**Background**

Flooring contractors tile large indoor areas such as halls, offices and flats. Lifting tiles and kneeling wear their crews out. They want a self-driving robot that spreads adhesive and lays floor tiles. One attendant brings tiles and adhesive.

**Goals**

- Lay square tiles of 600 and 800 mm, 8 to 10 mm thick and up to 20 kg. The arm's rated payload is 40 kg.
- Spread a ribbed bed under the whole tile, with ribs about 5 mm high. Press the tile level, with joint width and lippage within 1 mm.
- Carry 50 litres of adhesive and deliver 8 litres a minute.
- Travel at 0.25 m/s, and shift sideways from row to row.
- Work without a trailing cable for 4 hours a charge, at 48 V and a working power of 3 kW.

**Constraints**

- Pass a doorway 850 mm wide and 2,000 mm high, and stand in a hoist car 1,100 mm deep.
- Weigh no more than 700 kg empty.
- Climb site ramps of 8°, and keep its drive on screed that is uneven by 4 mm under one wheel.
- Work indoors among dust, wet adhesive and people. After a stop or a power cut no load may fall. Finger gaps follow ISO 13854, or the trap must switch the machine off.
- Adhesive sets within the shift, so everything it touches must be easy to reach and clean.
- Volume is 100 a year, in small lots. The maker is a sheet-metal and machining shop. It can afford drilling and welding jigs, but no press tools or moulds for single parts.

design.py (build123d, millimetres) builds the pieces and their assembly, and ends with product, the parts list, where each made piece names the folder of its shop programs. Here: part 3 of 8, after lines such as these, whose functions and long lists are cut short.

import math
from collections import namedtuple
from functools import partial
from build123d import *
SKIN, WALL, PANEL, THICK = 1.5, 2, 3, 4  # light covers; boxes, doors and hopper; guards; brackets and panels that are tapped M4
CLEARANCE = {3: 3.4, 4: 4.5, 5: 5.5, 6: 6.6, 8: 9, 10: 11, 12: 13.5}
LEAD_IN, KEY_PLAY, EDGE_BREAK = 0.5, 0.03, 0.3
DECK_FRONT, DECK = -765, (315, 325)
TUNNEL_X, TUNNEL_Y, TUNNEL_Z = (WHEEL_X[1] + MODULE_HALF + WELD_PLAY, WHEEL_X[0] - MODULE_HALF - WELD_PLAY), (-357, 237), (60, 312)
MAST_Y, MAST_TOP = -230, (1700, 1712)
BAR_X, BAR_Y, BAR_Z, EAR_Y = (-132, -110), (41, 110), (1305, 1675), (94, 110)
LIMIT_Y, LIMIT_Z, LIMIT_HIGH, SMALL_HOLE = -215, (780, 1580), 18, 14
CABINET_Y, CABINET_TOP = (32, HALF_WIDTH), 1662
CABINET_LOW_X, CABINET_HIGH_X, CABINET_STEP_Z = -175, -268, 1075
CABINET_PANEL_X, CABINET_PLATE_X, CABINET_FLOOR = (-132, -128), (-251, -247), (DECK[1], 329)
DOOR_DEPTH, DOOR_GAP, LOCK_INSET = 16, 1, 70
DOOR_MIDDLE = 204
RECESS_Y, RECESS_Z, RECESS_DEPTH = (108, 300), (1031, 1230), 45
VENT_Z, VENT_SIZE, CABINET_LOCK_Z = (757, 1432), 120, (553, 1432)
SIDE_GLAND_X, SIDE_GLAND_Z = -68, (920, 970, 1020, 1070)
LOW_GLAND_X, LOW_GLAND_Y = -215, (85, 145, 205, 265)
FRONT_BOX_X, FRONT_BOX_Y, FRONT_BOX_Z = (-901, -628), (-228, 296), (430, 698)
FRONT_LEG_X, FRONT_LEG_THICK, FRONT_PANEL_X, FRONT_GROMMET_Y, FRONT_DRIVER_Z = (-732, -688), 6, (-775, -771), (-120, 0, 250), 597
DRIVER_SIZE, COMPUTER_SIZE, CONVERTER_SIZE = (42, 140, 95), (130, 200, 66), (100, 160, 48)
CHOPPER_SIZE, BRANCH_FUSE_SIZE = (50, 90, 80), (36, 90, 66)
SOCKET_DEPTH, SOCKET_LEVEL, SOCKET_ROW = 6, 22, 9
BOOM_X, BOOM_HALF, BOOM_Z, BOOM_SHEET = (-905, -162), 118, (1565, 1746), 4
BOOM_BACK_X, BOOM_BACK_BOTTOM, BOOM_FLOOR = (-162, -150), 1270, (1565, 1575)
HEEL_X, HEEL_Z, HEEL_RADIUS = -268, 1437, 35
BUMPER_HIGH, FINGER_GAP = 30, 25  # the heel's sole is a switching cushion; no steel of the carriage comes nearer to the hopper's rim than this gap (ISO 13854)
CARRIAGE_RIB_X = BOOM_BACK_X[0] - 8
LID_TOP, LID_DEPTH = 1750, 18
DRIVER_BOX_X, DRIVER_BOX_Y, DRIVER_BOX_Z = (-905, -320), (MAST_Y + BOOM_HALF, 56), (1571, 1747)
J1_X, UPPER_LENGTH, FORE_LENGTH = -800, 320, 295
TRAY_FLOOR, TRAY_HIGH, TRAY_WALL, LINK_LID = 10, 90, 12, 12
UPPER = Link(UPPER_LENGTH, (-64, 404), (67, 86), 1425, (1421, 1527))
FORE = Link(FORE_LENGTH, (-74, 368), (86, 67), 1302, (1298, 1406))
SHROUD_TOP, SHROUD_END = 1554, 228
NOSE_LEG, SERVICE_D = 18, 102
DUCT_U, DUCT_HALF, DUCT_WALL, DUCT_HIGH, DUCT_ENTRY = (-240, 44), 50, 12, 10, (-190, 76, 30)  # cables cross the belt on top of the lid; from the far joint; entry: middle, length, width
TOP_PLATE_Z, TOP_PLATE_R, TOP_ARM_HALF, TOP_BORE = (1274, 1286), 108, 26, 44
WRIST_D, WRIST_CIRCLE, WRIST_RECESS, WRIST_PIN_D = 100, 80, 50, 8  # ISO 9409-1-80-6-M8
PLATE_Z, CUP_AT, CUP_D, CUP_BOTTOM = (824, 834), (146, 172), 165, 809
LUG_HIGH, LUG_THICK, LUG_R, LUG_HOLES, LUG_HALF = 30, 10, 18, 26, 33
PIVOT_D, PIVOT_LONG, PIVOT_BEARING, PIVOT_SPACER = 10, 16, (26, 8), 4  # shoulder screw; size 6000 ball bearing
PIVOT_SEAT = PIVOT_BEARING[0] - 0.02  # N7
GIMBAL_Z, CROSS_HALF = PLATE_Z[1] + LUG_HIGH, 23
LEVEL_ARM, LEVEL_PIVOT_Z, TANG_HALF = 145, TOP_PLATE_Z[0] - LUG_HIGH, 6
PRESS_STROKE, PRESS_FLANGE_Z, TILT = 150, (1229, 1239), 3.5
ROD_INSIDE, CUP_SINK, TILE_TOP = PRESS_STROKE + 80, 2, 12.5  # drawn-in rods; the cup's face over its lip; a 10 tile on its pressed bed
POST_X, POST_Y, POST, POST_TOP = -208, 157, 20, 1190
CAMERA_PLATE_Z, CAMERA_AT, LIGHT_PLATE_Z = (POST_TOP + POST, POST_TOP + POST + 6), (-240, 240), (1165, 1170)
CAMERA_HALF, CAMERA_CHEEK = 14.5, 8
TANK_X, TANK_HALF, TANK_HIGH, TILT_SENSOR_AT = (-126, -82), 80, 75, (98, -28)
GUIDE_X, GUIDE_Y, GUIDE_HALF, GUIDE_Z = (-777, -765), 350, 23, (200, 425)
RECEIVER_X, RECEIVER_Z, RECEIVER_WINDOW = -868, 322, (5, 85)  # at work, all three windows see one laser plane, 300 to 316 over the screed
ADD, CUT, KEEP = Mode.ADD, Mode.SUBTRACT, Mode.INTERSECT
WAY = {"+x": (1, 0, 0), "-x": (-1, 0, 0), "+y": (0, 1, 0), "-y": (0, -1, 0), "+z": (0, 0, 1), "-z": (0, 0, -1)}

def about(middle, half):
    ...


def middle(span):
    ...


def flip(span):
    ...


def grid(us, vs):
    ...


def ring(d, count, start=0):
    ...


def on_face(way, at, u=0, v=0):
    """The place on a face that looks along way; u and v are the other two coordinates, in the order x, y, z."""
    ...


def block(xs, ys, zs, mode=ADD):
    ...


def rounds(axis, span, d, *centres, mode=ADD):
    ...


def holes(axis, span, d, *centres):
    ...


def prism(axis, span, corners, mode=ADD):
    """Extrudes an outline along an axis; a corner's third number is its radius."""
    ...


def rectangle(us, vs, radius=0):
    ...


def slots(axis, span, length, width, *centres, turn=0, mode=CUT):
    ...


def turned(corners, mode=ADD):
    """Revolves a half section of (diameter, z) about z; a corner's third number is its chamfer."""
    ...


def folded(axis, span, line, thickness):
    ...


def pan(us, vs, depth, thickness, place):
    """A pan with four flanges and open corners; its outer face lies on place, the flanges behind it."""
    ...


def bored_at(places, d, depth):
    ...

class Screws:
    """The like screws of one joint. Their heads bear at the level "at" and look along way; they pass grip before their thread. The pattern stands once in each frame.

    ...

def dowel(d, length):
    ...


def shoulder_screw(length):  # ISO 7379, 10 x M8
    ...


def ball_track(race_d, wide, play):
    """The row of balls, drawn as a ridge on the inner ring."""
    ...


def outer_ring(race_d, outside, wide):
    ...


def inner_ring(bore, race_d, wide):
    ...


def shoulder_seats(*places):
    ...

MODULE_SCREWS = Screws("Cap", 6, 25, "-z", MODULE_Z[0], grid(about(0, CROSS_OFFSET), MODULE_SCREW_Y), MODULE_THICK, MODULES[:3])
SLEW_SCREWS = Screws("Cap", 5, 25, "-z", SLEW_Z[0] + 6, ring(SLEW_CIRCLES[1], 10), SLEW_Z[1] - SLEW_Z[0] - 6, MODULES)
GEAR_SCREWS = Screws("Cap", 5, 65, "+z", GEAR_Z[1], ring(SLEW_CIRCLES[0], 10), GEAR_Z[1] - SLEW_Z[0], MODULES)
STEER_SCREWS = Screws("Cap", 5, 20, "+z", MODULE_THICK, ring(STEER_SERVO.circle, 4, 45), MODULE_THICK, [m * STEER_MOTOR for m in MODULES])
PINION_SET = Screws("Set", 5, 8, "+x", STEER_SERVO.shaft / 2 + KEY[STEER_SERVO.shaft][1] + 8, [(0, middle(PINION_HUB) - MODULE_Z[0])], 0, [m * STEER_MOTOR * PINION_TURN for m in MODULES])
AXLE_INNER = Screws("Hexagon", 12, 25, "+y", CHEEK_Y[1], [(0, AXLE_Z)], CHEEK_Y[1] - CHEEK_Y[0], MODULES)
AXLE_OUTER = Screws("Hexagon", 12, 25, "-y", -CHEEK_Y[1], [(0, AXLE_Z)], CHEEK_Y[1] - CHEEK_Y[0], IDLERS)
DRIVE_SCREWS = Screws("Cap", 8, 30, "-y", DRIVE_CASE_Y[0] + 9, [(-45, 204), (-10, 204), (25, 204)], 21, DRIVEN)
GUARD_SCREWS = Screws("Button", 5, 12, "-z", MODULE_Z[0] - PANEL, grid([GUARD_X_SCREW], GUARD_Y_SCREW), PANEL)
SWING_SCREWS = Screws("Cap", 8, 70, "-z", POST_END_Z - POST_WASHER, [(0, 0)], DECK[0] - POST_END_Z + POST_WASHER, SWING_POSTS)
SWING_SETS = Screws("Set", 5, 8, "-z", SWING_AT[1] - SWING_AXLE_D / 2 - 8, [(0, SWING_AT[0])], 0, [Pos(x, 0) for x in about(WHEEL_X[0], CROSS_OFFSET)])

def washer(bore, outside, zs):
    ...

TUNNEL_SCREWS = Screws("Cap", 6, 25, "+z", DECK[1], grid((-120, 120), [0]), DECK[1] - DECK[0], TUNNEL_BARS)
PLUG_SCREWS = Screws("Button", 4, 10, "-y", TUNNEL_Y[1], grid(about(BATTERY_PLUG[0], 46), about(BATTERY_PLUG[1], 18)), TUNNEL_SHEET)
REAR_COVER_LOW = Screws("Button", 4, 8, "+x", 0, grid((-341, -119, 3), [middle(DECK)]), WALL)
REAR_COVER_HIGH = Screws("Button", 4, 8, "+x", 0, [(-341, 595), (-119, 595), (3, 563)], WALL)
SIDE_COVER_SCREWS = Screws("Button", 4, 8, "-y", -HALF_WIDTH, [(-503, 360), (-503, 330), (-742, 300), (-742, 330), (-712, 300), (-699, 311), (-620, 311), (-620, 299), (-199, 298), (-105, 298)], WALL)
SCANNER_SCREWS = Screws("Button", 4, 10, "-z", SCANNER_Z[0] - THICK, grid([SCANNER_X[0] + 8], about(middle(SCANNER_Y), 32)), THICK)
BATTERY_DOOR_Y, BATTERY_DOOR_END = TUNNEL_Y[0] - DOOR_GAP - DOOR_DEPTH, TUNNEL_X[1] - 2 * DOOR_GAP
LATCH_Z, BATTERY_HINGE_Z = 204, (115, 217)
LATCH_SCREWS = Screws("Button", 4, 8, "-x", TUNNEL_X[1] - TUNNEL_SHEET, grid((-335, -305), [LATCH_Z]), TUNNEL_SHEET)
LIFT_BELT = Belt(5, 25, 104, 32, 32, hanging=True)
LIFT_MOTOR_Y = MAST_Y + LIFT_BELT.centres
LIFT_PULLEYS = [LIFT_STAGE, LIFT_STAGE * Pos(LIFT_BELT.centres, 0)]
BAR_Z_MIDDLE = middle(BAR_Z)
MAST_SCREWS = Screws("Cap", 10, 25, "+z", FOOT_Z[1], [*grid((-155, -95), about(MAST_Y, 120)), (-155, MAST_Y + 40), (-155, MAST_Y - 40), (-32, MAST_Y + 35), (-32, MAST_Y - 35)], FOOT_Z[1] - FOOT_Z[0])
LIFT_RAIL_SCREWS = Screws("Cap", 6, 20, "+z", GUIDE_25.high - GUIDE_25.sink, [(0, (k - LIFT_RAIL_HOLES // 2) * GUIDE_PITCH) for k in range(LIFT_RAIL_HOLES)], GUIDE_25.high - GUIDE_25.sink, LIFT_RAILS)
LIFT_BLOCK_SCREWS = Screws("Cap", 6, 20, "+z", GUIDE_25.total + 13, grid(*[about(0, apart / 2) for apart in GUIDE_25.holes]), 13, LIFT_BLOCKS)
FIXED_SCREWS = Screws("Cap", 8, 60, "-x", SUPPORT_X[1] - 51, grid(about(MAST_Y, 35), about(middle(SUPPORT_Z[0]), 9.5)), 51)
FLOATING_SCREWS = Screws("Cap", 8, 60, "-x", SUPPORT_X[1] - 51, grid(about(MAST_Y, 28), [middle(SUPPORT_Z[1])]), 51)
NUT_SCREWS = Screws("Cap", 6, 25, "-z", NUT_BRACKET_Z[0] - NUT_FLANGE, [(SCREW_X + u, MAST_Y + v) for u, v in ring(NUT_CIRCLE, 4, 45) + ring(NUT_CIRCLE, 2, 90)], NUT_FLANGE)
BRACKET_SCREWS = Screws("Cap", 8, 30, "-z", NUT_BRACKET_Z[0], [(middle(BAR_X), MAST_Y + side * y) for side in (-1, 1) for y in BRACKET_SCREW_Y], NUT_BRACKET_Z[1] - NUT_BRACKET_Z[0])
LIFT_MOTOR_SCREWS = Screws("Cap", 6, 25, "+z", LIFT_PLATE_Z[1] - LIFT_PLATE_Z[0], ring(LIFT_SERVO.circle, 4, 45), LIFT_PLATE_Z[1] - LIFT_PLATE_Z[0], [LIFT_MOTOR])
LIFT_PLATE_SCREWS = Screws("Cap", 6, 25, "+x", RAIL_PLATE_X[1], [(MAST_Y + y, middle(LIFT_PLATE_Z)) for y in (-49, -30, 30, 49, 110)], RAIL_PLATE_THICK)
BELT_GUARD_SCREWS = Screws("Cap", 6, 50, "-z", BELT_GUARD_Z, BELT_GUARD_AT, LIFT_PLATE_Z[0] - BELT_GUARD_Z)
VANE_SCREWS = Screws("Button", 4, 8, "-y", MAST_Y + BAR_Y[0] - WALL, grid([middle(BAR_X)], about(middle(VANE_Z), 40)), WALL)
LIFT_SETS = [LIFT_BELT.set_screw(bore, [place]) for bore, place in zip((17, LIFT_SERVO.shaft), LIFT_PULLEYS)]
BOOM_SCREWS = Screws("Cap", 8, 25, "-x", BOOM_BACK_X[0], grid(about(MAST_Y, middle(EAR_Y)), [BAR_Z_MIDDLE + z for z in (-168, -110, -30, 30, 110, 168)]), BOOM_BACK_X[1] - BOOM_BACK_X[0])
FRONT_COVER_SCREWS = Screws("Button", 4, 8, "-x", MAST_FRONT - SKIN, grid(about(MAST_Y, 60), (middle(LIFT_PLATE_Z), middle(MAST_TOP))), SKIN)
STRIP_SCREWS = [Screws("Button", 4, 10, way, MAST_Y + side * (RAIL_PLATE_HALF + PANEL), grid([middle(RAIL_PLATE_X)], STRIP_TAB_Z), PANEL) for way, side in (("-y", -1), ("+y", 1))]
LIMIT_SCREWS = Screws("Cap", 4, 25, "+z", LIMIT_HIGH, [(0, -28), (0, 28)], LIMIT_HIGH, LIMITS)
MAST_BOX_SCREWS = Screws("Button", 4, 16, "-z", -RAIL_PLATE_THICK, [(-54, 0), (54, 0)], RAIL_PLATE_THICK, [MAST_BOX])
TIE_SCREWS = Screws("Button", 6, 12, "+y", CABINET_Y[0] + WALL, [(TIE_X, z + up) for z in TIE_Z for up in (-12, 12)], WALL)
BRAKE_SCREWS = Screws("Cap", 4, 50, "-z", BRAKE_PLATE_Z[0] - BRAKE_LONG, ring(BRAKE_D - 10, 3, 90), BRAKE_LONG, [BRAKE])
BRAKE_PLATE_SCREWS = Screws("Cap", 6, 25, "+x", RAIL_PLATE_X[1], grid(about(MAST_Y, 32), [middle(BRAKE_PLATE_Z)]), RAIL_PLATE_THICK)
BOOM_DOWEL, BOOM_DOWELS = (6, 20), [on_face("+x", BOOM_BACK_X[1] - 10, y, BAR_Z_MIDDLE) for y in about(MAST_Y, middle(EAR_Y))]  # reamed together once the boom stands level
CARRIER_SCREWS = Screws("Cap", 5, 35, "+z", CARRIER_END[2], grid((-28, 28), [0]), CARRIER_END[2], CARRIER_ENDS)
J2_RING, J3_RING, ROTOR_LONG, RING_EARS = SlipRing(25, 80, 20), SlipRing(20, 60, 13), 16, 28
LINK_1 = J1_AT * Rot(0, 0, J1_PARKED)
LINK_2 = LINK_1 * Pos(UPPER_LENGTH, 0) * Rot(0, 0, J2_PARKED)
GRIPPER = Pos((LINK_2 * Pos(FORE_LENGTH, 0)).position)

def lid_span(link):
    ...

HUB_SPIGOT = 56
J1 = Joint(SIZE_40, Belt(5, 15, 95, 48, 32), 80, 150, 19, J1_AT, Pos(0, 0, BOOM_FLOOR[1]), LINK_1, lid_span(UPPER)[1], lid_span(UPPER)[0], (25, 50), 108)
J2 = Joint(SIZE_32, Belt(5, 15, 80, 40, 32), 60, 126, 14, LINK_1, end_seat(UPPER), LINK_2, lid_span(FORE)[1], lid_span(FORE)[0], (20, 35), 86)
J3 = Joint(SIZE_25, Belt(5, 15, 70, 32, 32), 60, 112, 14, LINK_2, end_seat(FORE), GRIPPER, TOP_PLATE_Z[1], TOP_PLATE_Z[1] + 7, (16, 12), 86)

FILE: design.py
# ================================================================ links: origin on the joint that carries them, +x toward the next
class Arm:
    """A milled tray with a screwed lid, between sheet covers."""

    def __init__(self, link, place, carrier, joint, slip_ring, lid_us):
        self.link, self.place, self.carrier, self.joint, self.slip_ring = link, place, carrier, joint, slip_ring
        self.taper = math.atan2(link.halves[1] - link.halves[0], link.ends[1] - link.ends[0])
        self.top, self.lid_top = lid_span(link)
        self.sides = [Pos(link.ends[0], side * link.halves[0]) * Rot(0, 0, side * math.degrees(self.taper)) * Pos(0, (side - 1) * SKIN / 2) for side in (-1, 1)]
        self.cover_seat, self.duct_seat = Pos(0, 0, link.bottom), Pos(link.length, 0, self.lid_top)
        side_spots = grid((30, 98, link.ends[1] - link.ends[0] - 18), [link.bottom + 16])
        self.lid_screws = Screws("Button", 6, 25, "+z", self.lid_top, [(u, side * (self.half(u) - TRAY_WALL / 2)) for u in lid_us for side in (-1, 1)], LINK_LID, [place])
        self.side_screws = [Screws("Button", 4, 8, way, at, side_spots, SKIN, [place * side]) for way, at, side in zip(("-y", "+y"), (0, SKIN), self.sides)]
        self.nose_screws = Screws("Button", 4, 8, "-x", link.ends[0] - SKIN, grid((-35, 35), [link.bottom + 16]), SKIN, [place])
        self.service_screws = Screws("Button", 4, 8, "-z", -WALL, grid((-43, 43), (-43, 43)), WALL, [place * self.cover_seat])
        self.duct_screws = Screws("Button", 4, 20, "+z", DUCT_HIGH + SKIN, grid((-210, -90, 20), about(0, DUCT_HALF - DUCT_WALL / 2)), DUCT_HIGH + SKIN, [place * self.duct_seat])
        self.ring_place = place * self.duct_seat
        self.ring_screws = Screws("Button", 4, 10, "+z", 2, grid([0], about(0, RING_EARS)), 2, [self.ring_place])

    def half(self, u):
        return self.link.halves[0] + (u - self.link.ends[0]) * math.tan(self.taper)

    def outline(self, start, end, inset, radius):
        return [(u, side * (self.half(u) - inset), radius) for u, side in ((start, -1), (end, -1), (end, 1), (start, 1))]

    def tray(self, *sockets):
        link, joint = self.link, self.joint
        floor = (link.bottom, link.bottom + TRAY_FLOOR)
        with BuildPart() as tray:
            prism("z", (link.bottom, self.top), self.outline(*link.ends, 0, 7))
            prism("z", (floor[1], self.top), self.outline(link.ends[0] + TRAY_WALL, link.length, TRAY_WALL, 14), CUT)
            holes("z", (floor[1], self.top), joint.unit.flange_d + 3, (link.length, 0))
            holes("z", floor, joint.unit.body, (link.length, 0))
            holes("z", floor, SERVICE_D)
            for socket in sockets:
                bored_at([socket], BUTTON_HOLE, TRAY_FLOOR)
            joint.flange_screws.through(TRAY_FLOOR, joint.seat)
            joint.motor_screws.slotted(joint.seat * joint.motor_seat)
            self.service_screws.through(TRAY_FLOOR, self.cover_seat)
            self.lid_screws.blind()
            self.nose_screws.blind()
            for pattern, side in zip(self.side_screws, self.sides):
                pattern.blind(side)
        return tray.part

    def lid(self):
        zs = lid_span(self.link)
        with BuildPart() as lid:
            prism("z", zs, self.outline(*self.link.ends, 0, 7))
            holes("z", zs, HUB_SPIGOT)
            slots("z", zs, *DUCT_ENTRY[1:], (self.link.length + DUCT_ENTRY[0], 0))
            holes("z", zs, self.joint.unit.bore + 6, (self.link.length, 0))
            self.carrier.pin_slot(self.lid_top, self.carrier.hub_pin_at)
            self.carrier.output_screws.clear()
            self.lid_screws.clear()
            self.duct_screws.through(LINK_LID, self.duct_seat)
            self.ring_screws.through(LINK_LID, self.duct_seat)
        return lid.part

    def ring_case(self):
        (d, long, rotor_d), head = self.slip_ring, DUCT_HIGH - 0.5
        track = [(ball_d, z - long) for ball_d, z in ball_track(rotor_d, 6, 0.06)]
        with BuildPart() as case:
            turned([(0, head), (d + 5, head, LEAD_IN), (d + 5, 0), (d, 0), (d, -long, 1), (rotor_d + 0.06, -long), *track, (rotor_d + 0.06, -5), (0, -5)])
            slots("z", (0, 2), 2 * RING_EARS + 14, 14, (0, 0), turn=90, mode=ADD)
            self.ring_screws.clear()
        return case.part

    def ring_rotor(self):
        _, long, d = self.slip_ring
        with BuildPart() as rotor:
            turned([(0, -long - ROTOR_LONG), (d, -long - ROTOR_LONG, 1), *[(ball_d, z - long) for ball_d, z in ball_track(d, 6, 0)], (d, -5.5), (0, -5.5)])
        return rotor.part

    def ring_bush(self):
        """The sleeve turns the rotor by it, and puts no side load on the capsule's bearings."""
        _, long, d = self.slip_ring
        (bore, outside), low, top = (d - 0.5, self.joint.unit.bore - 6 + 0.5), 2 - long - ROTOR_LONG, -long - 2
        with BuildPart() as bush:
            turned([(bore, low), (outside, low, LEAD_IN), (outside, top), (bore, top, LEAD_IN)])
        return bush.part

    def side_cover(self, raised):
        (low, top), start, end = self.link.skirt_z, NOSE_LEG + 0.5, self.link.ends[1] - self.link.ends[0] - 3
        step = SHROUD_END - self.link.ends[0]
        upper_edge = [(step, top, 10), (step, SHROUD_TOP, 2), (start, SHROUD_TOP)] if raised else [(start, top)]
        with BuildPart() as cover:
            prism("y", (0, SKIN), [(start, low), (end, low, 2), (end, top, 2), *upper_edge])
            self.side_screws[0].clear()
        return cover.part

    def nose(self, top):
        start = self.link.ends[0]
        leg = start + NOSE_LEG * math.cos(self.taper)
        with BuildPart() as nose:
            folded("z", (self.link.skirt_z[0], top), [(leg, -self.half(leg)), (start, -self.half(start), 4), (start, self.half(start), 4), (leg, self.half(leg))], SKIN)
            self.nose_screws.clear()
        return nose.part


ARM_1 = Arm(UPPER, LINK_1, J1, J2, J2_RING, (-46, 28, 98, 168, 238, 386))
ARM_2 = Arm(FORE, LINK_2, J2, J3, J3_RING, (-56, -5, 70, 145, 220, 351))


def make_upper_tray():
    return ARM_1.tray()


def make_upper_lid():
    return ARM_1.lid()


def make_upper_side_cover():
    return ARM_1.side_cover(True)


def make_upper_nose():
    xs = about(UPPER.ends[0], SKIN)
    with BuildPart() as nose:
        add(ARM_1.nose(SHROUD_TOP))
        prism("x", xs, rectangle((-38, 38), about(SHROUD_TOP, 12), 3), CUT)
        slots("x", xs, 76, 5, (0, ARM_1.lid_top + 3))  # drains the lid
    return nose.part


def make_fore_tray():
    return ARM_2.tray(TOOL_PLUG)


def make_fore_lid():
    return ARM_2.lid()


def make_fore_side_cover():
    return ARM_2.side_cover(False)


def make_fore_nose():
    return ARM_2.nose(FORE.skirt_z[1])


def make_j2_slip_ring():
    return ARM_1.ring_case()


def make_j2_slip_ring_rotor():
    return ARM_1.ring_rotor()


def make_j2_drive_bush():
    return ARM_1.ring_bush()


def make_j3_slip_ring():
    return ARM_2.ring_case()


def make_j3_slip_ring_rotor():
    return ARM_2.ring_rotor()


def make_j3_drive_bush():
    return ARM_2.ring_bush()


def service_plate():
    prism("z", (-WALL, 0), rectangle((-55, 55), (-55, 55), 10))
    ARM_1.service_screws.clear()


def make_service_cover():
    with BuildPart() as cover:
        service_plate()
    return cover.part


TOOL_SOCKET, TOOL_PLUG = on_face("-z", FORE.bottom - WALL, 20, 27), on_face("-z", FORE.bottom, 98, 47)
TOOL_NUTS = [TOOL_SOCKET, TOOL_PLUG * Pos(0, 0, WALL - TRAY_FLOOR)]


def make_socket_cover():
    with BuildPart() as cover:
        service_plate()
        bored_at([ARM_2.cover_seat.inverse() * TOOL_SOCKET], BUTTON_HOLE, WALL)
    return cover.part


def panel_connector(length):
    with BuildPart() as connector:
        rounds("z", (-20, 0), 22)
        prism("z", (0, length - 6), rectangle((-15, 15), (-15, 15), 4))
        rounds("z", (0, length), 26)  # dust cap
    return connector.part


def make_teach_socket():
    return panel_connector(30)


def make_tool_socket():
    return panel_connector(62)


def make_cable_duct():
    zs = (0, DUCT_HIGH)
    with BuildPart() as duct:
        prism("z", zs, rectangle(DUCT_U, about(0, DUCT_HALF), 10))
        prism("z", zs, rectangle((DUCT_U[0] + 8, DUCT_U[1] - 8), about(0, DUCT_HALF - DUCT_WALL), 6), CUT)
        ARM_1.duct_screws.clear()
    return duct.part


def make_cable_cover():
    with BuildPart() as cover:
        prism("z", (DUCT_HIGH, DUCT_HIGH + SKIN), rectangle(DUCT_U, about(0, DUCT_HALF), 10))
        ARM_1.duct_screws.clear()
    return cover.part

# ================================================================ fittings of boxes and doors: the panel's outer face is z = 0, y is up
def hinge_at(x, y, z, across_door):
    return Plane((x, y, z), x_dir=WAY[across_door], z_dir=WAY["+z"]).location


SPLIT = DOOR_DEPTH + DOOR_GAP / 2
CABINET_HINGES = [hinge_at(-SPLIT, CABINET_Y[1], z, "-y") for z in (450, 1010, 1610)]
HINGES = [
    *[hinge_at(FRONT_BOX_X[0] + SPLIT, FRONT_BOX_Y[1], z, "-y") for z in (480, 648)],
    *[hinge_at(DRIVER_BOX_X[1], DRIVER_BOX_Y[1] - SPLIT, z, "-x") for z in (1612, 1706)],
    *[hinge_at(TUNNEL_X[0] - DOOR_GAP / 2, BATTERY_DOOR_Y, z, "+y") for z in BATTERY_HINGE_Z],
]
HINGE_AXIS = (-5.5, 0)
LOCKS = [
    *[on_face("+x", 0, CABINET_Y[0] + WALL + LOCK_INSET, z) for z in CABINET_LOCK_Z],
    on_face("-x", FRONT_BOX_X[0], FRONT_BOX_Y[0] + PANEL + LOCK_INSET, middle(FRONT_BOX_Z)) * Rot(0, 0, 180),
    on_face("+y", DRIVER_BOX_Y[1], DRIVER_BOX_X[0] + WALL + LOCK_INSET, middle(DRIVER_BOX_Z)) * Rot(0, 0, 180),
]
FRAME_DEPTH, FRAME_INSET, SEAL_INSET = DOOR_DEPTH + DOOR_GAP, 15, (5, 13)
TONGUE_Z = (-FRAME_DEPTH - PANEL - 5, -FRAME_DEPTH - PANEL)
DOOR_FACES = [on_face("+x", 0), on_face("-x", FRONT_BOX_X[0]), on_face("+y", DRIVER_BOX_Y[1])]
DOOR_SPANS = [(CABINET_Y, (DECK[1] + 1, CABINET_TOP)), (flip(FRONT_BOX_Y), FRONT_BOX_Z), (flip(DRIVER_BOX_X), DRIVER_BOX_Z)]
LAMPS = [on_face("+x", 0, DOOR_MIDDLE, 1614), on_face("-x", CABINET_HIGH_X, DOOR_MIDDLE, 1618), on_face("+y", DRIVER_BOX_Y[1], -615, 1697)]
BOOM_LAMP = on_face("-y", MAST_Y - BOOM_HALF, -385, 1714)
VENTS = [on_face("+x", 0, DOOR_MIDDLE, z) for z in VENT_Z]
STOPS = [on_face("+x", WALL - RECESS_DEPTH, DOOR_MIDDLE + 40, 1120), on_face("+y", DRIVER_BOX_Y[1], -660, 1622)]
BUTTONS = [on_face("+x", WALL - RECESS_DEPTH, DOOR_MIDDLE + 40, 1062), on_face("+y", DRIVER_BOX_Y[1], -565, 1622)]
SELECTORS = [on_face("+x", WALL - RECESS_DEPTH, DOOR_MIDDLE - 40, z) for z in (1062, 1120)]
SOUNDER = on_face("+x", WALL - RECESS_DEPTH, DOOR_MIDDLE, 1186)
GLANDS = [*[on_face("-y", CABINET_Y[0], SIDE_GLAND_X, z) for z in SIDE_GLAND_Z], *[on_face("-z", CABINET_STEP_Z, LOW_GLAND_X, y) for y in LOW_GLAND_Y]]  # lift motor, Ethernet, control, power; four spare
CABINET_DRIVERS = [on_face("+x", CABINET_PLATE_X[1], y, 1270) for y in (115, 175, 235)]
FRONT_DRIVERS = [on_face("-x", FRONT_PANEL_X[0], y, FRONT_DRIVER_Z) for y in FRONT_GROMMET_Y]
*ARM_DRIVERS, BRANCH_FUSE = [on_face("+y", DRIVER_BOX_Y[0] + WALL, x, z) * Rot(0, 0, 90) for x, z in ((-620, 1610), (-620, 1710), (-800, 1628))]
BUTTON_HOLE, GLAND_HOLE, LOCK_HOLE, LAMP_HOLE, GROMMET_HOLE = 22.5, 32.2, 17, 9, 46

LOCK_SCREWS = Screws("Button", 4, 6, "-z", -WALL, [(0, -50), (0, 50)], WALL, LOCKS)
TONGUE_SCREWS = Screws("Button", 5, 12, "-z", TONGUE_Z[0], [(0, 0)], TONGUE_Z[1] - TONGUE_Z[0], LOCKS)
LAMP_SCREWS = Screws("Button", 4, 6, "-z", -WALL, [(-48, 0), (48, 0)], WALL, LAMPS)
BOOM_LAMP_SCREWS = Screws("Button", 4, 8, "-z", -BOOM_SHEET, [(-48, 0), (48, 0)], BOOM_SHEET, [BOOM_LAMP])
VENT_SCREWS = Screws("Button", 4, 6, "-z", -WALL, grid((-54, 54), (-54, 54)), WALL, VENTS)
SOUNDER_SCREWS = Screws("Button", 4, 8, "-z", -WALL, [(-28, 0), (28, 0)], WALL, [SOUNDER])
DRIVER_SCREWS = Screws("Button", 4, 8, "+z", 2, [(0, -77), (0, 77)], 2, CABINET_DRIVERS + FRONT_DRIVERS + ARM_DRIVERS)
BRANCH_FUSE_SCREWS = Screws("Button", 4, 8, "+z", 2, [(0, -52), (0, 52)], 2, [BRANCH_FUSE])


def hinge_leaf(side, upper):
    """Half of a weld-on lift-off hinge: a knuckle with its fin toward side; the lower one has the pin."""
    zs = (0, 22) if upper else (-22, 0)
    with BuildPart() as leaf:
        rounds("z", zs, 10, HINGE_AXIS)
        prism("z", zs, [(0, side * 2), (0, side * 10), (-3, side * 10), (-7, side * 2)])
        if upper:
            holes("z", (0, 19), 5.1, HINGE_AXIS)
        else:
            rounds("z", (0, 18), 5, HINGE_AXIS)
    return leaf.part


def make_door_leaf():
    return hinge_leaf(-1, True)


def make_frame_leaf():
    return hinge_leaf(1, False)


def make_cabinet_door_leaf():
    return hinge_leaf(1, True)


def make_cabinet_frame_leaf():
    return hinge_leaf(-1, False)


def make_door_lock():
    with BuildPart() as lock:
        slots("z", (0, 5), 124, 32, (0, 0), turn=90, mode=ADD)
        chamfer(lock.faces().sort_by(Axis.Z)[-1].edges(), 2)
        rounds("z", (TONGUE_Z[1] + 0.1, 0), LOCK_HOLE - 0.5)
        holes("z", (TONGUE_Z[1], 5), 12.1)
        LOCK_SCREWS.through(5)
    return lock.part


def make_lock_handle():
    with BuildPart() as handle:
        slots("z", (5.1, 10), 110, 20, (0, 0), turn=90, mode=ADD)
        rounds("z", (TONGUE_Z[1], 5.1), 12)
        block((-4, 4), (-4, 4), (TONGUE_Z[0] + 0.2, TONGUE_Z[1]))
        holes("z", (TONGUE_Z[0], TONGUE_Z[0] + 14), TONGUE_SCREWS.d)
    return handle.part


def make_lock_tongue():
    back, face = TONGUE_Z
    with BuildPart() as tongue:
        prism("x", (-55, -14), [(-12, back), (12, back), (12, face - 2.5), (4, face), (-4, face), (-12, face - 2.5)])  # ramped both ways
        prism("z", TONGUE_Z, rectangle((-16, 12), (-12, 12), 3))
        block(about(0, 4.1), about(0, 4.1), TONGUE_Z, CUT)
    return tongue.part


def inset(door, by, radius):
    return rectangle(*[(low + by, high - by) for low, high in DOOR_SPANS[door]], radius)


def mouth_frame(door, outline, locks):
    zs = (TONGUE_Z[1], -FRAME_DEPTH)
    with BuildPart() as frame:
        prism("z", zs, outline)
        prism("z", zs, inset(door, FRAME_INSET, 4), CUT)
        for lock in locks:
            u, v, _ = (DOOR_FACES[door].inverse() * lock).position
            prism("z", zs, rectangle(about(u + (54 if door else -54), 11), about(v, 20), 4))
    return frame.part


def door_seal(door):  # 20 high when free: the shut door squeezes it by a quarter
    zs = (-FRAME_DEPTH - 0.5, -WALL)
    with BuildPart() as seal:
        prism("z", zs, inset(door, SEAL_INSET[0], 10))
        prism("z", zs, inset(door, SEAL_INSET[1], 2), CUT)
    return seal.part


def make_cabinet_frame():
    return mouth_frame(0, rectangle(CABINET_INSIDE, (CABINET_FLOOR[1], CABINET_TOP - WALL)), LOCKS[:2])


def make_front_box_frame():
    return mouth_frame(1, rectangle(flip(FRONT_INSIDE), (FRONT_BOX_Z[0] + WALL, FRONT_BOX_Z[1] - WALL)), LOCKS[2:3])


def make_driver_box_frame():
    return mouth_frame(2, inset(2, WALL, 0), LOCKS[3:])


def make_cabinet_seal():
    return door_seal(0)


def make_front_box_seal():
    return door_seal(1)


def make_driver_box_seal():
    return door_seal(2)


def lock_holes(*places):
    bored_at(places, LOCK_HOLE, WALL)
    LOCK_SCREWS.clear(*places)


def lamp_holes(place):
    bored_at([place], LAMP_HOLE, WALL)
    LAMP_SCREWS.clear(place)


def make_signal_lamp():
    with BuildPart() as lamp:
        prism("z", (0, 7), rectangle((-60, 60), (-7.5, 7.5), 2))
        LAMP_SCREWS.through(5.5)
    return lamp.part


def make_filter_fan():
    half = VENT_SIZE / 2
    with BuildPart() as fan:
        prism("z", (0, 5), rectangle(about(0, half), about(0, half), 4))
        prism("z", (-30, 0), rectangle((-46, 46), (-46, 46), 6))
        holes("z", (-30, -2), 86)
        for k in range(8):  # louvres
            prism("x", (-44, 44), [(k * 11 - 44, 5), (k * 11 - 37, 5), (k * 11 - 33, -3), (k * 11 - 37, -3)], CUT)
        rounds("z", (-28, -2), 36)
        VENT_SCREWS.through(5)
    return fan.part


def panel_switch(head):
    """The head, the threaded neck and the contact block of a 22 mm switch."""
    turned([(0, -45), (19, -45), (19, -14), (22, -14), (22, 0), (29.5, 0), *head])


def make_stop_button():
    with BuildPart() as button:
        panel_switch([(29.5, 11), (22, 11), (22, 20), (40, 20), (40, 32), (30, 38), (0, 39)])
    return button.part


def make_start_button():
    with BuildPart() as button:
        panel_switch([(29.5, 11, 1), (23, 11), (23, 13, 1), (0, 13)])
    return button.part


def make_selector_switch():
    with BuildPart() as switch:
        panel_switch([(29.5, 11, 1), (0, 11)])
        prism("z", (11, 24), rectangle((-3.5, 3.5), (-12, 12), 2))
    return switch.part


def make_switch_nut():
    with BuildPart() as nut:
        prism("z", (-WALL - 6, -WALL), ring(29, 8))
        holes("z", (-WALL - 6, -WALL), 22)
    return nut.part


def make_sounder():
    with BuildPart() as sounder:
        prism("z", (0, 36), rectangle((-38, 38), (-39, 39), 5))
        for k in range(9):
            slots("z", (33, 36), min(40 + 12 * (4 - abs(k - 4)), 64), 3.6, (0, (k - 4) * 7.5))
        corners = grid((-31, 31), (-32, 32))
        holes("z", (33, 36), 7, *corners)
        rounds("z", (33, 35), 5.5, *corners)  # the grille's screws
        SOUNDER_SCREWS.blind()
    return sounder.part


def gland(bore):
    with BuildPart() as body:
        turned([(0, -10), (32, -10), (32, 0), (31, 0), (31, 12), (36, 12), (36, 28), (28, 35), (0, 35)])
        for zs in ((0, 8), (13, 24)):
            prism("z", zs, ring(41.5, 6, 30))
        holes("z", (-10, 20), 21)
        holes("z", (32, 35), 21)
        if bore:
            holes("z", (20, 32), bore)  # the seal
    return body.part


def make_cable_gland():
    return gland(14)


def make_narrow_gland():
    return gland(9)


def make_blind_gland():
    return gland(0)


def make_gland_nut():
    with BuildPart() as nut:
        prism("z", (-WALL - 7, -WALL), ring(44, 6, 30))
        holes("z", (-WALL - 7, -WALL), 32)
    return nut.part


def housed(size, ears):
    """An electrical unit with two mounting ears, and one wide pocket for the sockets in each end."""
    wide, high, deep = size
    with BuildPart() as unit:
        prism("z", (0, deep), rectangle(about(0, wide / 2), about(0, high / 2), 3))
        prism("z", (0, 2), rectangle(about(0, min(wide / 2 - 4, 16)), about(0, high / 2 + 14), 3))
        for end in (-1, 1):
            block(about(0, wide / 2 - 4), about(end * high / 2, SOCKET_DEPTH), about(SOCKET_LEVEL, 12), CUT)
        ears.clear()
    return unit.part


def make_servo_driver():
    return housed(DRIVER_SIZE, DRIVER_SCREWS)


def make_gripper_fuses():
    return housed(BRANCH_FUSE_SIZE, BRANCH_FUSE_SCREWS)


# ================================================================ boom
BOOM_INSIDE = about(MAST_Y, BOOM_HALF - BOOM_SHEET)
BOOM_CABLE_AT, BOOM_CABLE_D = (J1_X, 1708), 50
BOOM_BOX = on_face("+y", BOOM_INSIDE[0], -690, 1620)
BOOM_BOX_SCREWS = Screws("Button", 4, 8, "-z", -BOOM_SHEET, [(-54, 0), (54, 0)], BOOM_SHEET, [BOOM_BOX])
CABLE_BRACKET_SCREWS = Screws("Button", 4, 8, "-y", MAST_Y - BOOM_HALF, grid((-877, -809), (1588, 1642)), BOOM_SHEET)
LID_SIDE_SCREWS = Screws("Button", 4, 6, "-y", MAST_Y - BOOM_HALF - SKIN - 0.3, grid((-860, -530, -200), [LID_TOP - 12]), SKIN + 0.3)
LID_TOP_SCREWS = Screws("Button", 4, 8, "+z", LID_TOP, grid([middle(BOOM_BACK_X) - 1], about(MAST_Y, 80)), LID_TOP - BOOM_Z[1] - 2.5)
DRIVER_BOX_SCREWS = Screws("Button", 4, 6, "+y", DRIVER_BOX_Y[0] + WALL, [*grid((-870, -740, -480), (1600, 1720)), (-345, 1660), (-345, 1720)], WALL)
BOOM_TOP = LID_TOP - SKIN
CARRIAGE_RIB_Z = (1275, 1347)
HEEL_MIDDLE = (middle((HEEL_X, BOOM_X[1])), MAST_Y)
BUMPER_SCREWS = Screws("Button", 4, 8, "+z", HEEL_Z + BOOM_SHEET, grid(about(HEEL_MIDDLE[0], 30), about(MAST_Y, 80)), BOOM_SHEET)
BULKHEAD_HOLE = on_face("+x", -420, -285, 1692)


def boom_side(ys):
    front, rear = BOOM_X
    prism("y", ys, [(front, BOOM_Z[0]), (HEEL_X, BOOM_Z[0], HEEL_RADIUS), (HEEL_X, HEEL_Z), (rear, HEEL_Z), (rear, BOOM_Z[1]), (front, BOOM_Z[1])])


def make_boom_left_side():
    with BuildPart() as side:
        boom_side((MAST_Y - BOOM_HALF, BOOM_INSIDE[0]))
        for pattern in (CABLE_BRACKET_SCREWS, BOOM_BOX_SCREWS, BOOM_LAMP_SCREWS):
            pattern.clear(*pattern.frames)
        bored_at([BOOM_LAMP], LAMP_HOLE, BOOM_SHEET)
        holes("y", (MAST_Y - BOOM_HALF, BOOM_INSIDE[0]), CLEARANCE[4], *grid(about(BOOM_LAMP.position.X, 48), [BOOM_LAMP.position.Z - 16]))
        LID_SIDE_SCREWS.through(BOOM_SHEET)
    return side.part


def make_boom_right_side():
    ys = (BOOM_INSIDE[1], MAST_Y + BOOM_HALF)
    with BuildPart() as side:
        boom_side(ys)
        holes("y", ys, BOOM_CABLE_D, BOOM_CABLE_AT)
        DRIVER_BOX_SCREWS.through(BOOM_SHEET)
        DRIVER_SCREWS.through(BOOM_SHEET + WALL, *ARM_DRIVERS)
        BRANCH_FUSE_SCREWS.through(BOOM_SHEET + WALL, BRANCH_FUSE)
    return side.part


def make_boom_nose():
    with BuildPart() as nose:
        block((BOOM_X[0] - BOOM_SHEET, BOOM_X[0]), about(MAST_Y, BOOM_HALF - 2), BOOM_Z)
        holes("x", (BOOM_X[0] - BOOM_SHEET, BOOM_X[0]), CLEARANCE[4], *grid(about(MAST_Y, 60), [1620]))
    return nose.part


def make_boom_floor():
    with BuildPart() as floor:
        block((BOOM_X[0], HEEL_X - HEEL_RADIUS), BOOM_INSIDE, BOOM_FLOOR)
        holes("z", BOOM_FLOOR, J1.unit.body, (J1_X, MAST_Y))
        J1.flange_screws.through(TRAY_FLOOR, J1.place)
        J1.motor_screws.slotted(J1.motor)
    return floor.part


def make_boom_bulkhead():
    xs = about(BULKHEAD_HOLE.position.X, BOOM_SHEET / 2)
    with BuildPart() as bulkhead:
        block(xs, BOOM_INSIDE, (BOOM_FLOOR[1], BOOM_Z[1]))
        bored_at([BULKHEAD_HOLE * Pos(0, 0, BOOM_SHEET)], SMALL_HOLE, 2 * BOOM_SHEET)
    return bulkhead.part


def make_heel_rib():
    zs = (HEEL_Z, HEEL_Z + BOOM_SHEET)
    with BuildPart() as rib:
        block((HEEL_X, BOOM_X[1]), BOOM_INSIDE, zs)
        holes("z", zs, LAMP_HOLE, HEEL_MIDDLE)  # the bumper's lead
        BUMPER_SCREWS.clear()
    return rib.part


def make_heel_bumper():  # it switches within 5 and gives 15 more; the lift stops in 12
    with BuildPart() as bumper:
        block((HEEL_X, BOOM_X[1]), about(MAST_Y, BOOM_HALF), (HEEL_Z - BUMPER_HIGH, HEEL_Z))
        chamfer(bumper.edges().filter_by(Axis.Y).group_by(Axis.Z)[-1].sort_by(Axis.X)[-1], BOOM_SHEET)  # clears the weld
        BUMPER_SCREWS.blind()
    return bumper.part


def make_boom_back():
    with BuildPart() as back:
        block(BOOM_BACK_X, about(MAST_Y, BOOM_HALF), (BOOM_BACK_BOTTOM, BOOM_TOP))
        slots("x", BOOM_BACK_X, 24, 9, *[(MAST_Y + (k - 2.5) * 39, 1728) for k in range(6)])  # vents
        prism("x", BOOM_BACK_X, rectangle(about(MAST_Y, 70), (1288, 1334), 8), CUT)
        holes("x", BOOM_BACK_X, 20, (MAST_Y, 1381))
        holes("x", BOOM_BACK_X, BOOM_DOWEL[0], *grid(about(MAST_Y, middle(EAR_Y)), [BAR_Z_MIDDLE]))
        BOOM_SCREWS.clear()
        LID_TOP_SCREWS.blind()
    return back.part


def make_carriage_rib():
    with BuildPart() as rib:
        block((CARRIAGE_RIB_X, BOOM_BACK_X[0]), about(MAST_Y, BOOM_HALF), (-5, 5))
        holes("x", (CARRIAGE_RIB_X, BOOM_BACK_X[0]), CLEARANCE[3], *grid((*about(MAST_Y, 105), MAST_Y), [0]))
    return rib.part


def make_boom_lid():
    left, right, front, rear = MAST_Y - BOOM_HALF - SKIN - 0.3, MAST_Y + BOOM_HALF - 0.5, BOOM_X[0] - BOOM_SHEET - SKIN - 0.3, BOOM_BACK_X[1] + 2 * SKIN
    relief, low = 2 * SKIN + 0.5, LID_TOP - LID_DEPTH
    with BuildPart() as lid:
        folded("x", (front + relief, BOOM_X[1] - 1), [(right, LID_TOP), (left, LID_TOP), (left, low)], SKIN)
        folded("y", (left + relief, right), [(rear, low), (rear, LID_TOP), (front, LID_TOP), (front, low)], SKIN)
        LID_SIDE_SCREWS.clear()
        LID_TOP_SCREWS.clear()
    return lid.part


def make_cable_bracket():
    top = BOOM_FLOOR[1] + J1.flange + J1.belt.high + 9
    with BuildPart() as bracket:
        folded("x", (-890, J1_X + 34), [(MAST_Y + 34, top), (BOOM_INSIDE[0], top), (BOOM_INSIDE[0], BOOM_FLOOR[1] + 5)], THICK)
        holes("z", (top - THICK, top), 48, (J1_X, MAST_Y))
        CABLE_BRACKET_SCREWS.through(THICK)
    return bracket.part


def make_driver_box():
    (low, top), back, mouth = DRIVER_BOX_Z, DRIVER_BOX_Y[0], DRIVER_BOX_Y[1] - DOOR_DEPTH - DOOR_GAP
    with BuildPart() as box:
        folded("x", (DRIVER_BOX_X[0] + WALL, DRIVER_BOX_X[1] - WALL), [(mouth, top), (back, top), (back, low), (mouth, low)], WALL)
        holes("y", (back, back + WALL), BOOM_CABLE_D, BOOM_CABLE_AT)
        bored_at([GROMMETS[4] * Pos(0, 0, WALL)], GROMMET_HOLE, 2 * WALL)
        DRIVER_BOX_SCREWS.clear()
        DRIVER_SCREWS.clear(*[place * Pos(0, 0, -WALL) for place in ARM_DRIVERS])
        BRANCH_FUSE_SCREWS.clear(BRANCH_FUSE * Pos(0, 0, -WALL))
    return box.part


def driver_box_end(xs):
    (low, top), back, mouth = DRIVER_BOX_Z, DRIVER_BOX_Y[0], DRIVER_BOX_Y[1] - DOOR_DEPTH - DOOR_GAP
    prism("x", xs, [(back, low, 2 * WALL), (mouth, low), (mouth, top), (back, top, 2 * WALL)])


def make_driver_box_front():
    with BuildPart() as end:
        driver_box_end((DRIVER_BOX_X[0], DRIVER_BOX_X[0] + WALL))
    return end.part


def make_driver_box_rear():
    with BuildPart() as end:
        driver_box_end((DRIVER_BOX_X[1] - WALL, DRIVER_BOX_X[1]))
    return end.part


def make_driver_box_tab():
    with BuildPart() as tab:
        prism("y", (33, 36), [(-740, DRIVER_BOX_Z[0]), (-740, 1541, 4), (-628, 1541, 4), (-628, DRIVER_BOX_Z[0])])
    return tab.part


def make_driver_box_door():
    with BuildPart() as door:
        pan(*DOOR_SPANS[2], DOOR_DEPTH, WALL, DOOR_FACES[2])
        lock_holes(LOCKS[3])
        lamp_holes(LAMPS[2])
        bored_at([STOPS[1], BUTTONS[1]], BUTTON_HOLE, WALL)
    return door.part


# ================================================================ gripper: origin under the wrist's axis
PLATE_THICK, TOP_THICK = PLATE_Z[1] - PLATE_Z[0], TOP_PLATE_Z[1] - TOP_PLATE_Z[0]
CUPS = [Pos(sx * CUP_AT[0], sy * CUP_AT[1]) * Rot(0, 0, 90 + 90 * sy) for sx, sy in ((-1, -1), (1, 1), (-1, 1), (1, -1))]  # vibrators on the first two, pumps on the others
LEVELS = [Rot(0, 0, turn) * Pos(LEVEL_ARM, 0) for turn in (-90, 0)]  # left and rear cylinder
GIMBAL_PINS = [Plane(Vector(WAY[way]) * CROSS_HALF + (0, 0, GIMBAL_Z), x_dir=WAY[x_dir], z_dir=WAY[way]).location for way, x_dir in (("+x", "-y"), ("-x", "+y"), ("+y", "-x"), ("-y", "+x"))]
LEVEL_PIN = Plane((0, -TANG_HALF, LEVEL_PIVOT_Z), x_dir=WAY["-x"], z_dir=WAY["-y"]).location
PINS = GIMBAL_PINS + [level * LEVEL_PIN for level in LEVELS]
LUGS = [pin * Pos(0, 0, PIVOT_SPACER + PIVOT_BEARING[1] - LUG_THICK) for pin in PINS]  # two under the press, two on the suction plate, two under the top plate
RACES_AT = [pin * Pos(0, 0, PIVOT_SPACER) for pin in PINS]
SPRUNG, SPACED = (0, 2), (1, 3, 4, 5)  # disc springs on one pin of each gimbal axis press both of its bearings on their seats, so that the tile has no play
PIVOT_SPACERS = [PINS[k] * Pos(0, 0, z) for k in SPACED for z in (0, PIVOT_LONG - PIVOT_SPACER)]
CAMERAS = [Pos(CAMERA_AT[0], side * CAMERA_AT[1]) for side in (-1, 1)]
CHEEKS = [camera * Pos(0, side * (CAMERA_HALF + CAMERA_CHEEK / 2)) for camera in CAMERAS for side in (-1, 1)]
CAMERA_SCREW_X, SPACER_AT, VALVE_AT = 26, grid((-52, 52), (-32, 32)), (0, 190)
VISION_AT, VISION_HALF = (-131, 0), 39  # its back clears the press cylinder's flange at full tilt
WRIST_PIN_AT = ring(WRIST_CIRCLE, 1)[0]
SENSOR_FACE_X, SENSOR_Z = -165, 1088
GRIPPER_SENSOR = on_face("-x", SENSOR_FACE_X, 0, SENSOR_Z)
SENSORS = [GRIPPER * GRIPPER_SENSOR, *[on_face(way, side * (GUIDE_Y - GUIDE_HALF + 1), RECEIVER_X, RECEIVER_Z) for way, side in (("-y", -1), ("+y", 1))]]

WRIST_SCREWS = Screws("Cap", 8, 25, "-z", TOP_PLATE_Z[0], ring(WRIST_CIRCLE, 6, 30), TOP_THICK, [GRIPPER])
PRESS_SCREWS = Screws("Cap", 6, 55, "-z", PRESS_FLANGE_Z[0], SPACER_AT, TOP_PLATE_Z[0] - PRESS_FLANGE_Z[0], [GRIPPER])
LUG_SCREWS = Screws("Cap", 5, 16, "+y", 8 - LUG_HIGH, grid(about(0, LUG_HOLES), [LUG_THICK / 2]), 8, [GRIPPER * lug for lug in LUGS])
SOCKET_SCREWS = Screws("Cap", 5, 12, "+z", PLATE_Z[1] + 5, [(0, -22), (0, 22)], 5, [GRIPPER * level for level in LEVELS])
CUP_SCREWS = Screws("Cap", 5, 25, "+z", PLATE_Z[1] + 5, grid((-28, 28), (-40, 40)), PLATE_THICK + 5, [GRIPPER * cup for cup in CUPS])
POST_FOOT_SCREWS = Screws("Countersunk", 8, 25, "-z", PLATE_Z[0], grid([POST_X], about(0, POST_Y)), PLATE_THICK, [GRIPPER])
POST_HEAD_SCREWS = Screws("Cap", 8, 40, "+z", CAMERA_PLATE_Z[1], grid([POST_X], about(0, POST_Y)), CAMERA_PLATE_Z[1] - POST_TOP, [GRIPPER])
LIGHT_SCREWS = Screws("Cap", 4, 60, "+z", CAMERA_PLATE_Z[1], grid([CAMERA_SCREW_X], about(0, CAMERA_HALF + CAMERA_CHEEK / 2)), CAMERA_PLATE_Z[1] - LIGHT_PLATE_Z[0], [GRIPPER * camera for camera in CAMERAS])
CAMERA_SCREWS = Screws("Cap", 3, 12, "-y", -CAMERA_HALF - CAMERA_CHEEK, grid((-6, 6), [CAMERA_PLATE_Z[0] - 7]), CAMERA_CHEEK, [GRIPPER * camera for camera in CAMERAS])
VALVE_SCREWS = Screws("Cap", 5, 12, "+z", PLATE_Z[1] + 5, grid(about(VALVE_AT[0], 26), [VALVE_AT[1]]), 5, [GRIPPER])
TILT_SCREWS = Screws("Cap", 5, 12, "+z", PLATE_Z[1] + 5, grid([TILT_SENSOR_AT[0]], about(TILT_SENSOR_AT[1], 24)), 5, [GRIPPER])
TANK_SCREWS = Screws("Button", 4, 8, "-z", CAMERA_PLATE_Z[0] - 2, grid([middle(TANK_X)], about(0, TANK_HALF + 8)), 2, [GRIPPER])
VISION_SCREWS = Screws("Button", 4, 8, "+z", CAMERA_PLATE_Z[1] + 2, grid([VISION_AT[0]], (-62, 62)), 2, [GRIPPER])
HANGER_SCREWS = Screws("Button", 4, 8, "-z", CAMERA_PLATE_Z[0] - THICK, grid([SENSOR_FACE_X + 22], (-22, 22)), THICK, [GRIPPER])
RECEIVER_SCREWS = Screws("Button", 4, 12, "-z", -THICK, [(0, 20), (0, 70)], THICK, SENSORS)
RANGE_SCREWS = Screws("Button", 4, 12, "-z", -THICK, [(-20, -24), (20, -24)], THICK, SENSORS)


def make_wrist_flange():
    low, top = J3.hub_z
    inside = J3.hub_inside()[:5]
    with BuildPart() as flange:
        turned([*inside, (inside[-1][0], low + 3), (WRIST_RECESS, low + 3), (WRIST_RECESS, low, LEAD_IN), (WRIST_D, low, LEAD_IN), (WRIST_D, top - 1), (J3.unit.out_d, top - 1), (J3.unit.out_d, top)])
        J3.output_screws.sink(8)
        WRIST_SCREWS.through(top - low)
        holes("z", (low, top), WRIST_PIN_D, WRIST_PIN_AT)
        J3.pin_slot(top, J3.output_pin_at)
    return flange.part


def make_wrist_pin():
    return dowel(WRIST_PIN_D, 16)


def make_centring_ring():
    face = TOP_PLATE_Z[1]
    with BuildPart() as ring_part:
        turned([(32, face - 6, 1), (TOP_BORE - 0.02, face - 6, LEAD_IN), (TOP_BORE - 0.02, face), (WRIST_RECESS - 0.02, face), (WRIST_RECESS - 0.02, face + 2.8, LEAD_IN), (32, face + 2.8, 1)])
    return ring_part.part


def make_top_plate():
    with BuildPart() as socket:  # blind, so that the pin is captive
        turned([(0, 0), (WRIST_PIN_D + 0.1, 0), (WRIST_PIN_D + 0.1, -7), (0, -9.4)])
    with BuildPart() as plate:
        rounds("z", TOP_PLATE_Z, 2 * TOP_PLATE_R)
        prism("z", TOP_PLATE_Z, [(0, TOP_ARM_HALF), (LEVEL_ARM + 34, TOP_ARM_HALF, 15), (LEVEL_ARM + 34, -40, 15), (40, -LEVEL_ARM - 34, 30), (-34, -LEVEL_ARM - 34, 15), (-34, 0)])
        holes("z", TOP_PLATE_Z, TOP_BORE)
        with Locations((*WRIST_PIN_AT, TOP_PLATE_Z[1])):
            add(socket.part, mode=CUT)
        WRIST_SCREWS.clear()
        PRESS_SCREWS.through(TOP_THICK)
        LUG_SCREWS.through(TOP_THICK, *LUGS[4:])
    return plate.part

def make_press_spacer():
    with BuildPart() as spacer:
        turned([(6.6, PRESS_FLANGE_Z[1]), (14, PRESS_FLANGE_Z[1], LEAD_IN), (14, TOP_PLATE_Z[0], LEAD_IN), (6.6, TOP_PLATE_Z[0])])
    return spacer.part


PRESS_END_Z, GUIDE_RODS = (GIMBAL_Z + LUG_HIGH, GIMBAL_Z + LUG_HIGH + 12), [(-48, 0), (48, 0)]
PRESS_NOSE_Z, LEVEL_NOSE_Z = PRESS_END_Z[1] + 14, GIMBAL_Z + 24
LEVEL_RESERVE = 10  # stroke that a level cylinder has left to tilt the plate with the press drawn in


def make_press_cylinder():
    nose = PRESS_NOSE_Z
    with BuildPart() as cylinder:
        prism("z", PRESS_FLANGE_Z, rectangle((-64, 64), (-43, 43), 8))
        prism("z", (nose, PRESS_FLANGE_Z[0]), rectangle((-27, 27), (-27, 27), 7))
        prism("z", (nose, nose + 12), rectangle((-66, 66), (-36, 36), 10))
        rounds("z", (nose, nose + 62), 28, *GUIDE_RODS)  # ball bushes
        prism("z", (PRESS_FLANGE_Z[0] - 34, PRESS_FLANGE_Z[0]), rectangle((-23, 23), (0, 76), 8))  # belt case
        prism("z", (1085, PRESS_FLANGE_Z[0] - 34), rectangle((-20, 20), (33, 73), 6))  # motor
        holes("z", (nose, nose + ROD_INSIDE), 20.1)
        holes("z", (nose, nose + 62), 16.1, *GUIDE_RODS)
        PRESS_SCREWS.clear()
    return cylinder.part


def make_press_rod():
    with BuildPart() as rod:
        prism("z", PRESS_END_Z, rectangle((-62, 62), (-34, 34), 10))
        rounds("z", (PRESS_END_Z[1], PRESS_NOSE_Z + ROD_INSIDE - 0.1), 20)
        rounds("z", (PRESS_END_Z[1], PRESS_NOSE_Z + ROD_INSIDE), 16, *GUIDE_RODS)
        LUG_SCREWS.through(11, *LUGS[:2])
    return rod.part


def make_pivot_lug():
    zs, foot, (outside, wide) = (0, LUG_THICK), 8 - LUG_HIGH, PIVOT_BEARING
    with BuildPart() as lug:
        prism("z", zs, [(-LUG_HALF, -LUG_HIGH), (LUG_HALF, -LUG_HIGH), (LUG_HALF, foot), (LUG_R, foot, 2), (LUG_R, 0), (-LUG_R, 0), (-LUG_R, foot, 2), (-LUG_HALF, foot)])
        rounds("z", zs, 2 * LUG_R)
        holes("z", zs, outside - 4)
        holes("z", (LUG_THICK - wide, LUG_THICK), PIVOT_SEAT)
        LUG_SCREWS.clear()
    return lug.part


def make_shoulder_screw():
    return shoulder_screw(PIVOT_LONG)


def make_pivot_outer_ring():
    return outer_ring(17, *PIVOT_BEARING)


def make_pivot_inner_ring():
    return inner_ring(PIVOT_D, 17, PIVOT_BEARING[1])


def make_pivot_spacer():
    return washer(PIVOT_D + 0.1, 15, (0, PIVOT_SPACER))


def make_disc_springs():  # four in series, 5.4 high when free: 660 N
    low, pitch, thick = PIVOT_LONG - PIVOT_SPACER, PIVOT_SPACER / 4, 0.8
    with BuildPart() as stack:
        for z in (low + pitch, low + 3 * pitch):
            turned([(10.2, z - pitch), (20, z - thick), (20, z + thick), (10.2, z + pitch), (10.2, z + pitch - thick), (19, z), (10.2, z - pitch + thick)])
        turned([(10.2, low + 2 * pitch - 0.4), (11, low + 2 * pitch - 0.4), (11, low + 2 * pitch + 0.4), (10.2, low + 2 * pitch + 0.4)])
    return stack.part


def make_gimbal_cross():
    with BuildPart() as cross:
        prism("z", about(GIMBAL_Z, 10), rectangle(about(0, CROSS_HALF), about(0, CROSS_HALF), 6))
        shoulder_seats(*GIMBAL_PINS)
    return cross.part


def make_level_cylinder():
    head, nose = LEVEL_PIVOT_Z - LUG_R - 3, LEVEL_NOSE_Z
    with BuildPart() as cylinder:
        prism("y", about(0, TANG_HALF), [(-12, head), (12, head), (12, LEVEL_PIVOT_Z + 12, 11), (-12, LEVEL_PIVOT_Z + 12, 11)])
        prism("z", (head - 36, head), rectangle((-70, 23), (-23, 23), 5))  # belt case
        prism("z", (nose, head - 36), rectangle((-21, 21), (-21, 21), 4))
        prism("z", (head - 140, head - 36), rectangle((-68, -28), (-20, 20), 6))  # motor
        for y in (-21, 21):
            block((-3, 3), about(y, 2), (nose + 20, head - 50), CUT)  # sensor grooves
        holes("z", (nose, nose + ROD_INSIDE + LEVEL_RESERVE), 16.1)
        holes("y", about(0, TANG_HALF), 8, (0, LEVEL_PIVOT_Z))
    return cylinder.part


def make_level_rod():
    with BuildPart() as rod:
        with Locations((0, 0, GIMBAL_Z)):
            Sphere(10)
        rounds("z", (GIMBAL_Z, GIMBAL_Z + 18), 10)
        rounds("z", (GIMBAL_Z + 18, LEVEL_NOSE_Z + ROD_INSIDE - 0.1), 16)
    return rod.part


def make_level_socket():
    with BuildPart() as socket:
        prism("z", (PLATE_Z[1], PLATE_Z[1] + 5), rectangle((-15, 15), (-30, 30), 5))
        rounds("z", (PLATE_Z[1], GIMBAL_Z + 5), 27)
        with Locations((0, 0, GIMBAL_Z)):
            Sphere(10.05, mode=CUT)
        SOCKET_SCREWS.clear()
    return socket.part
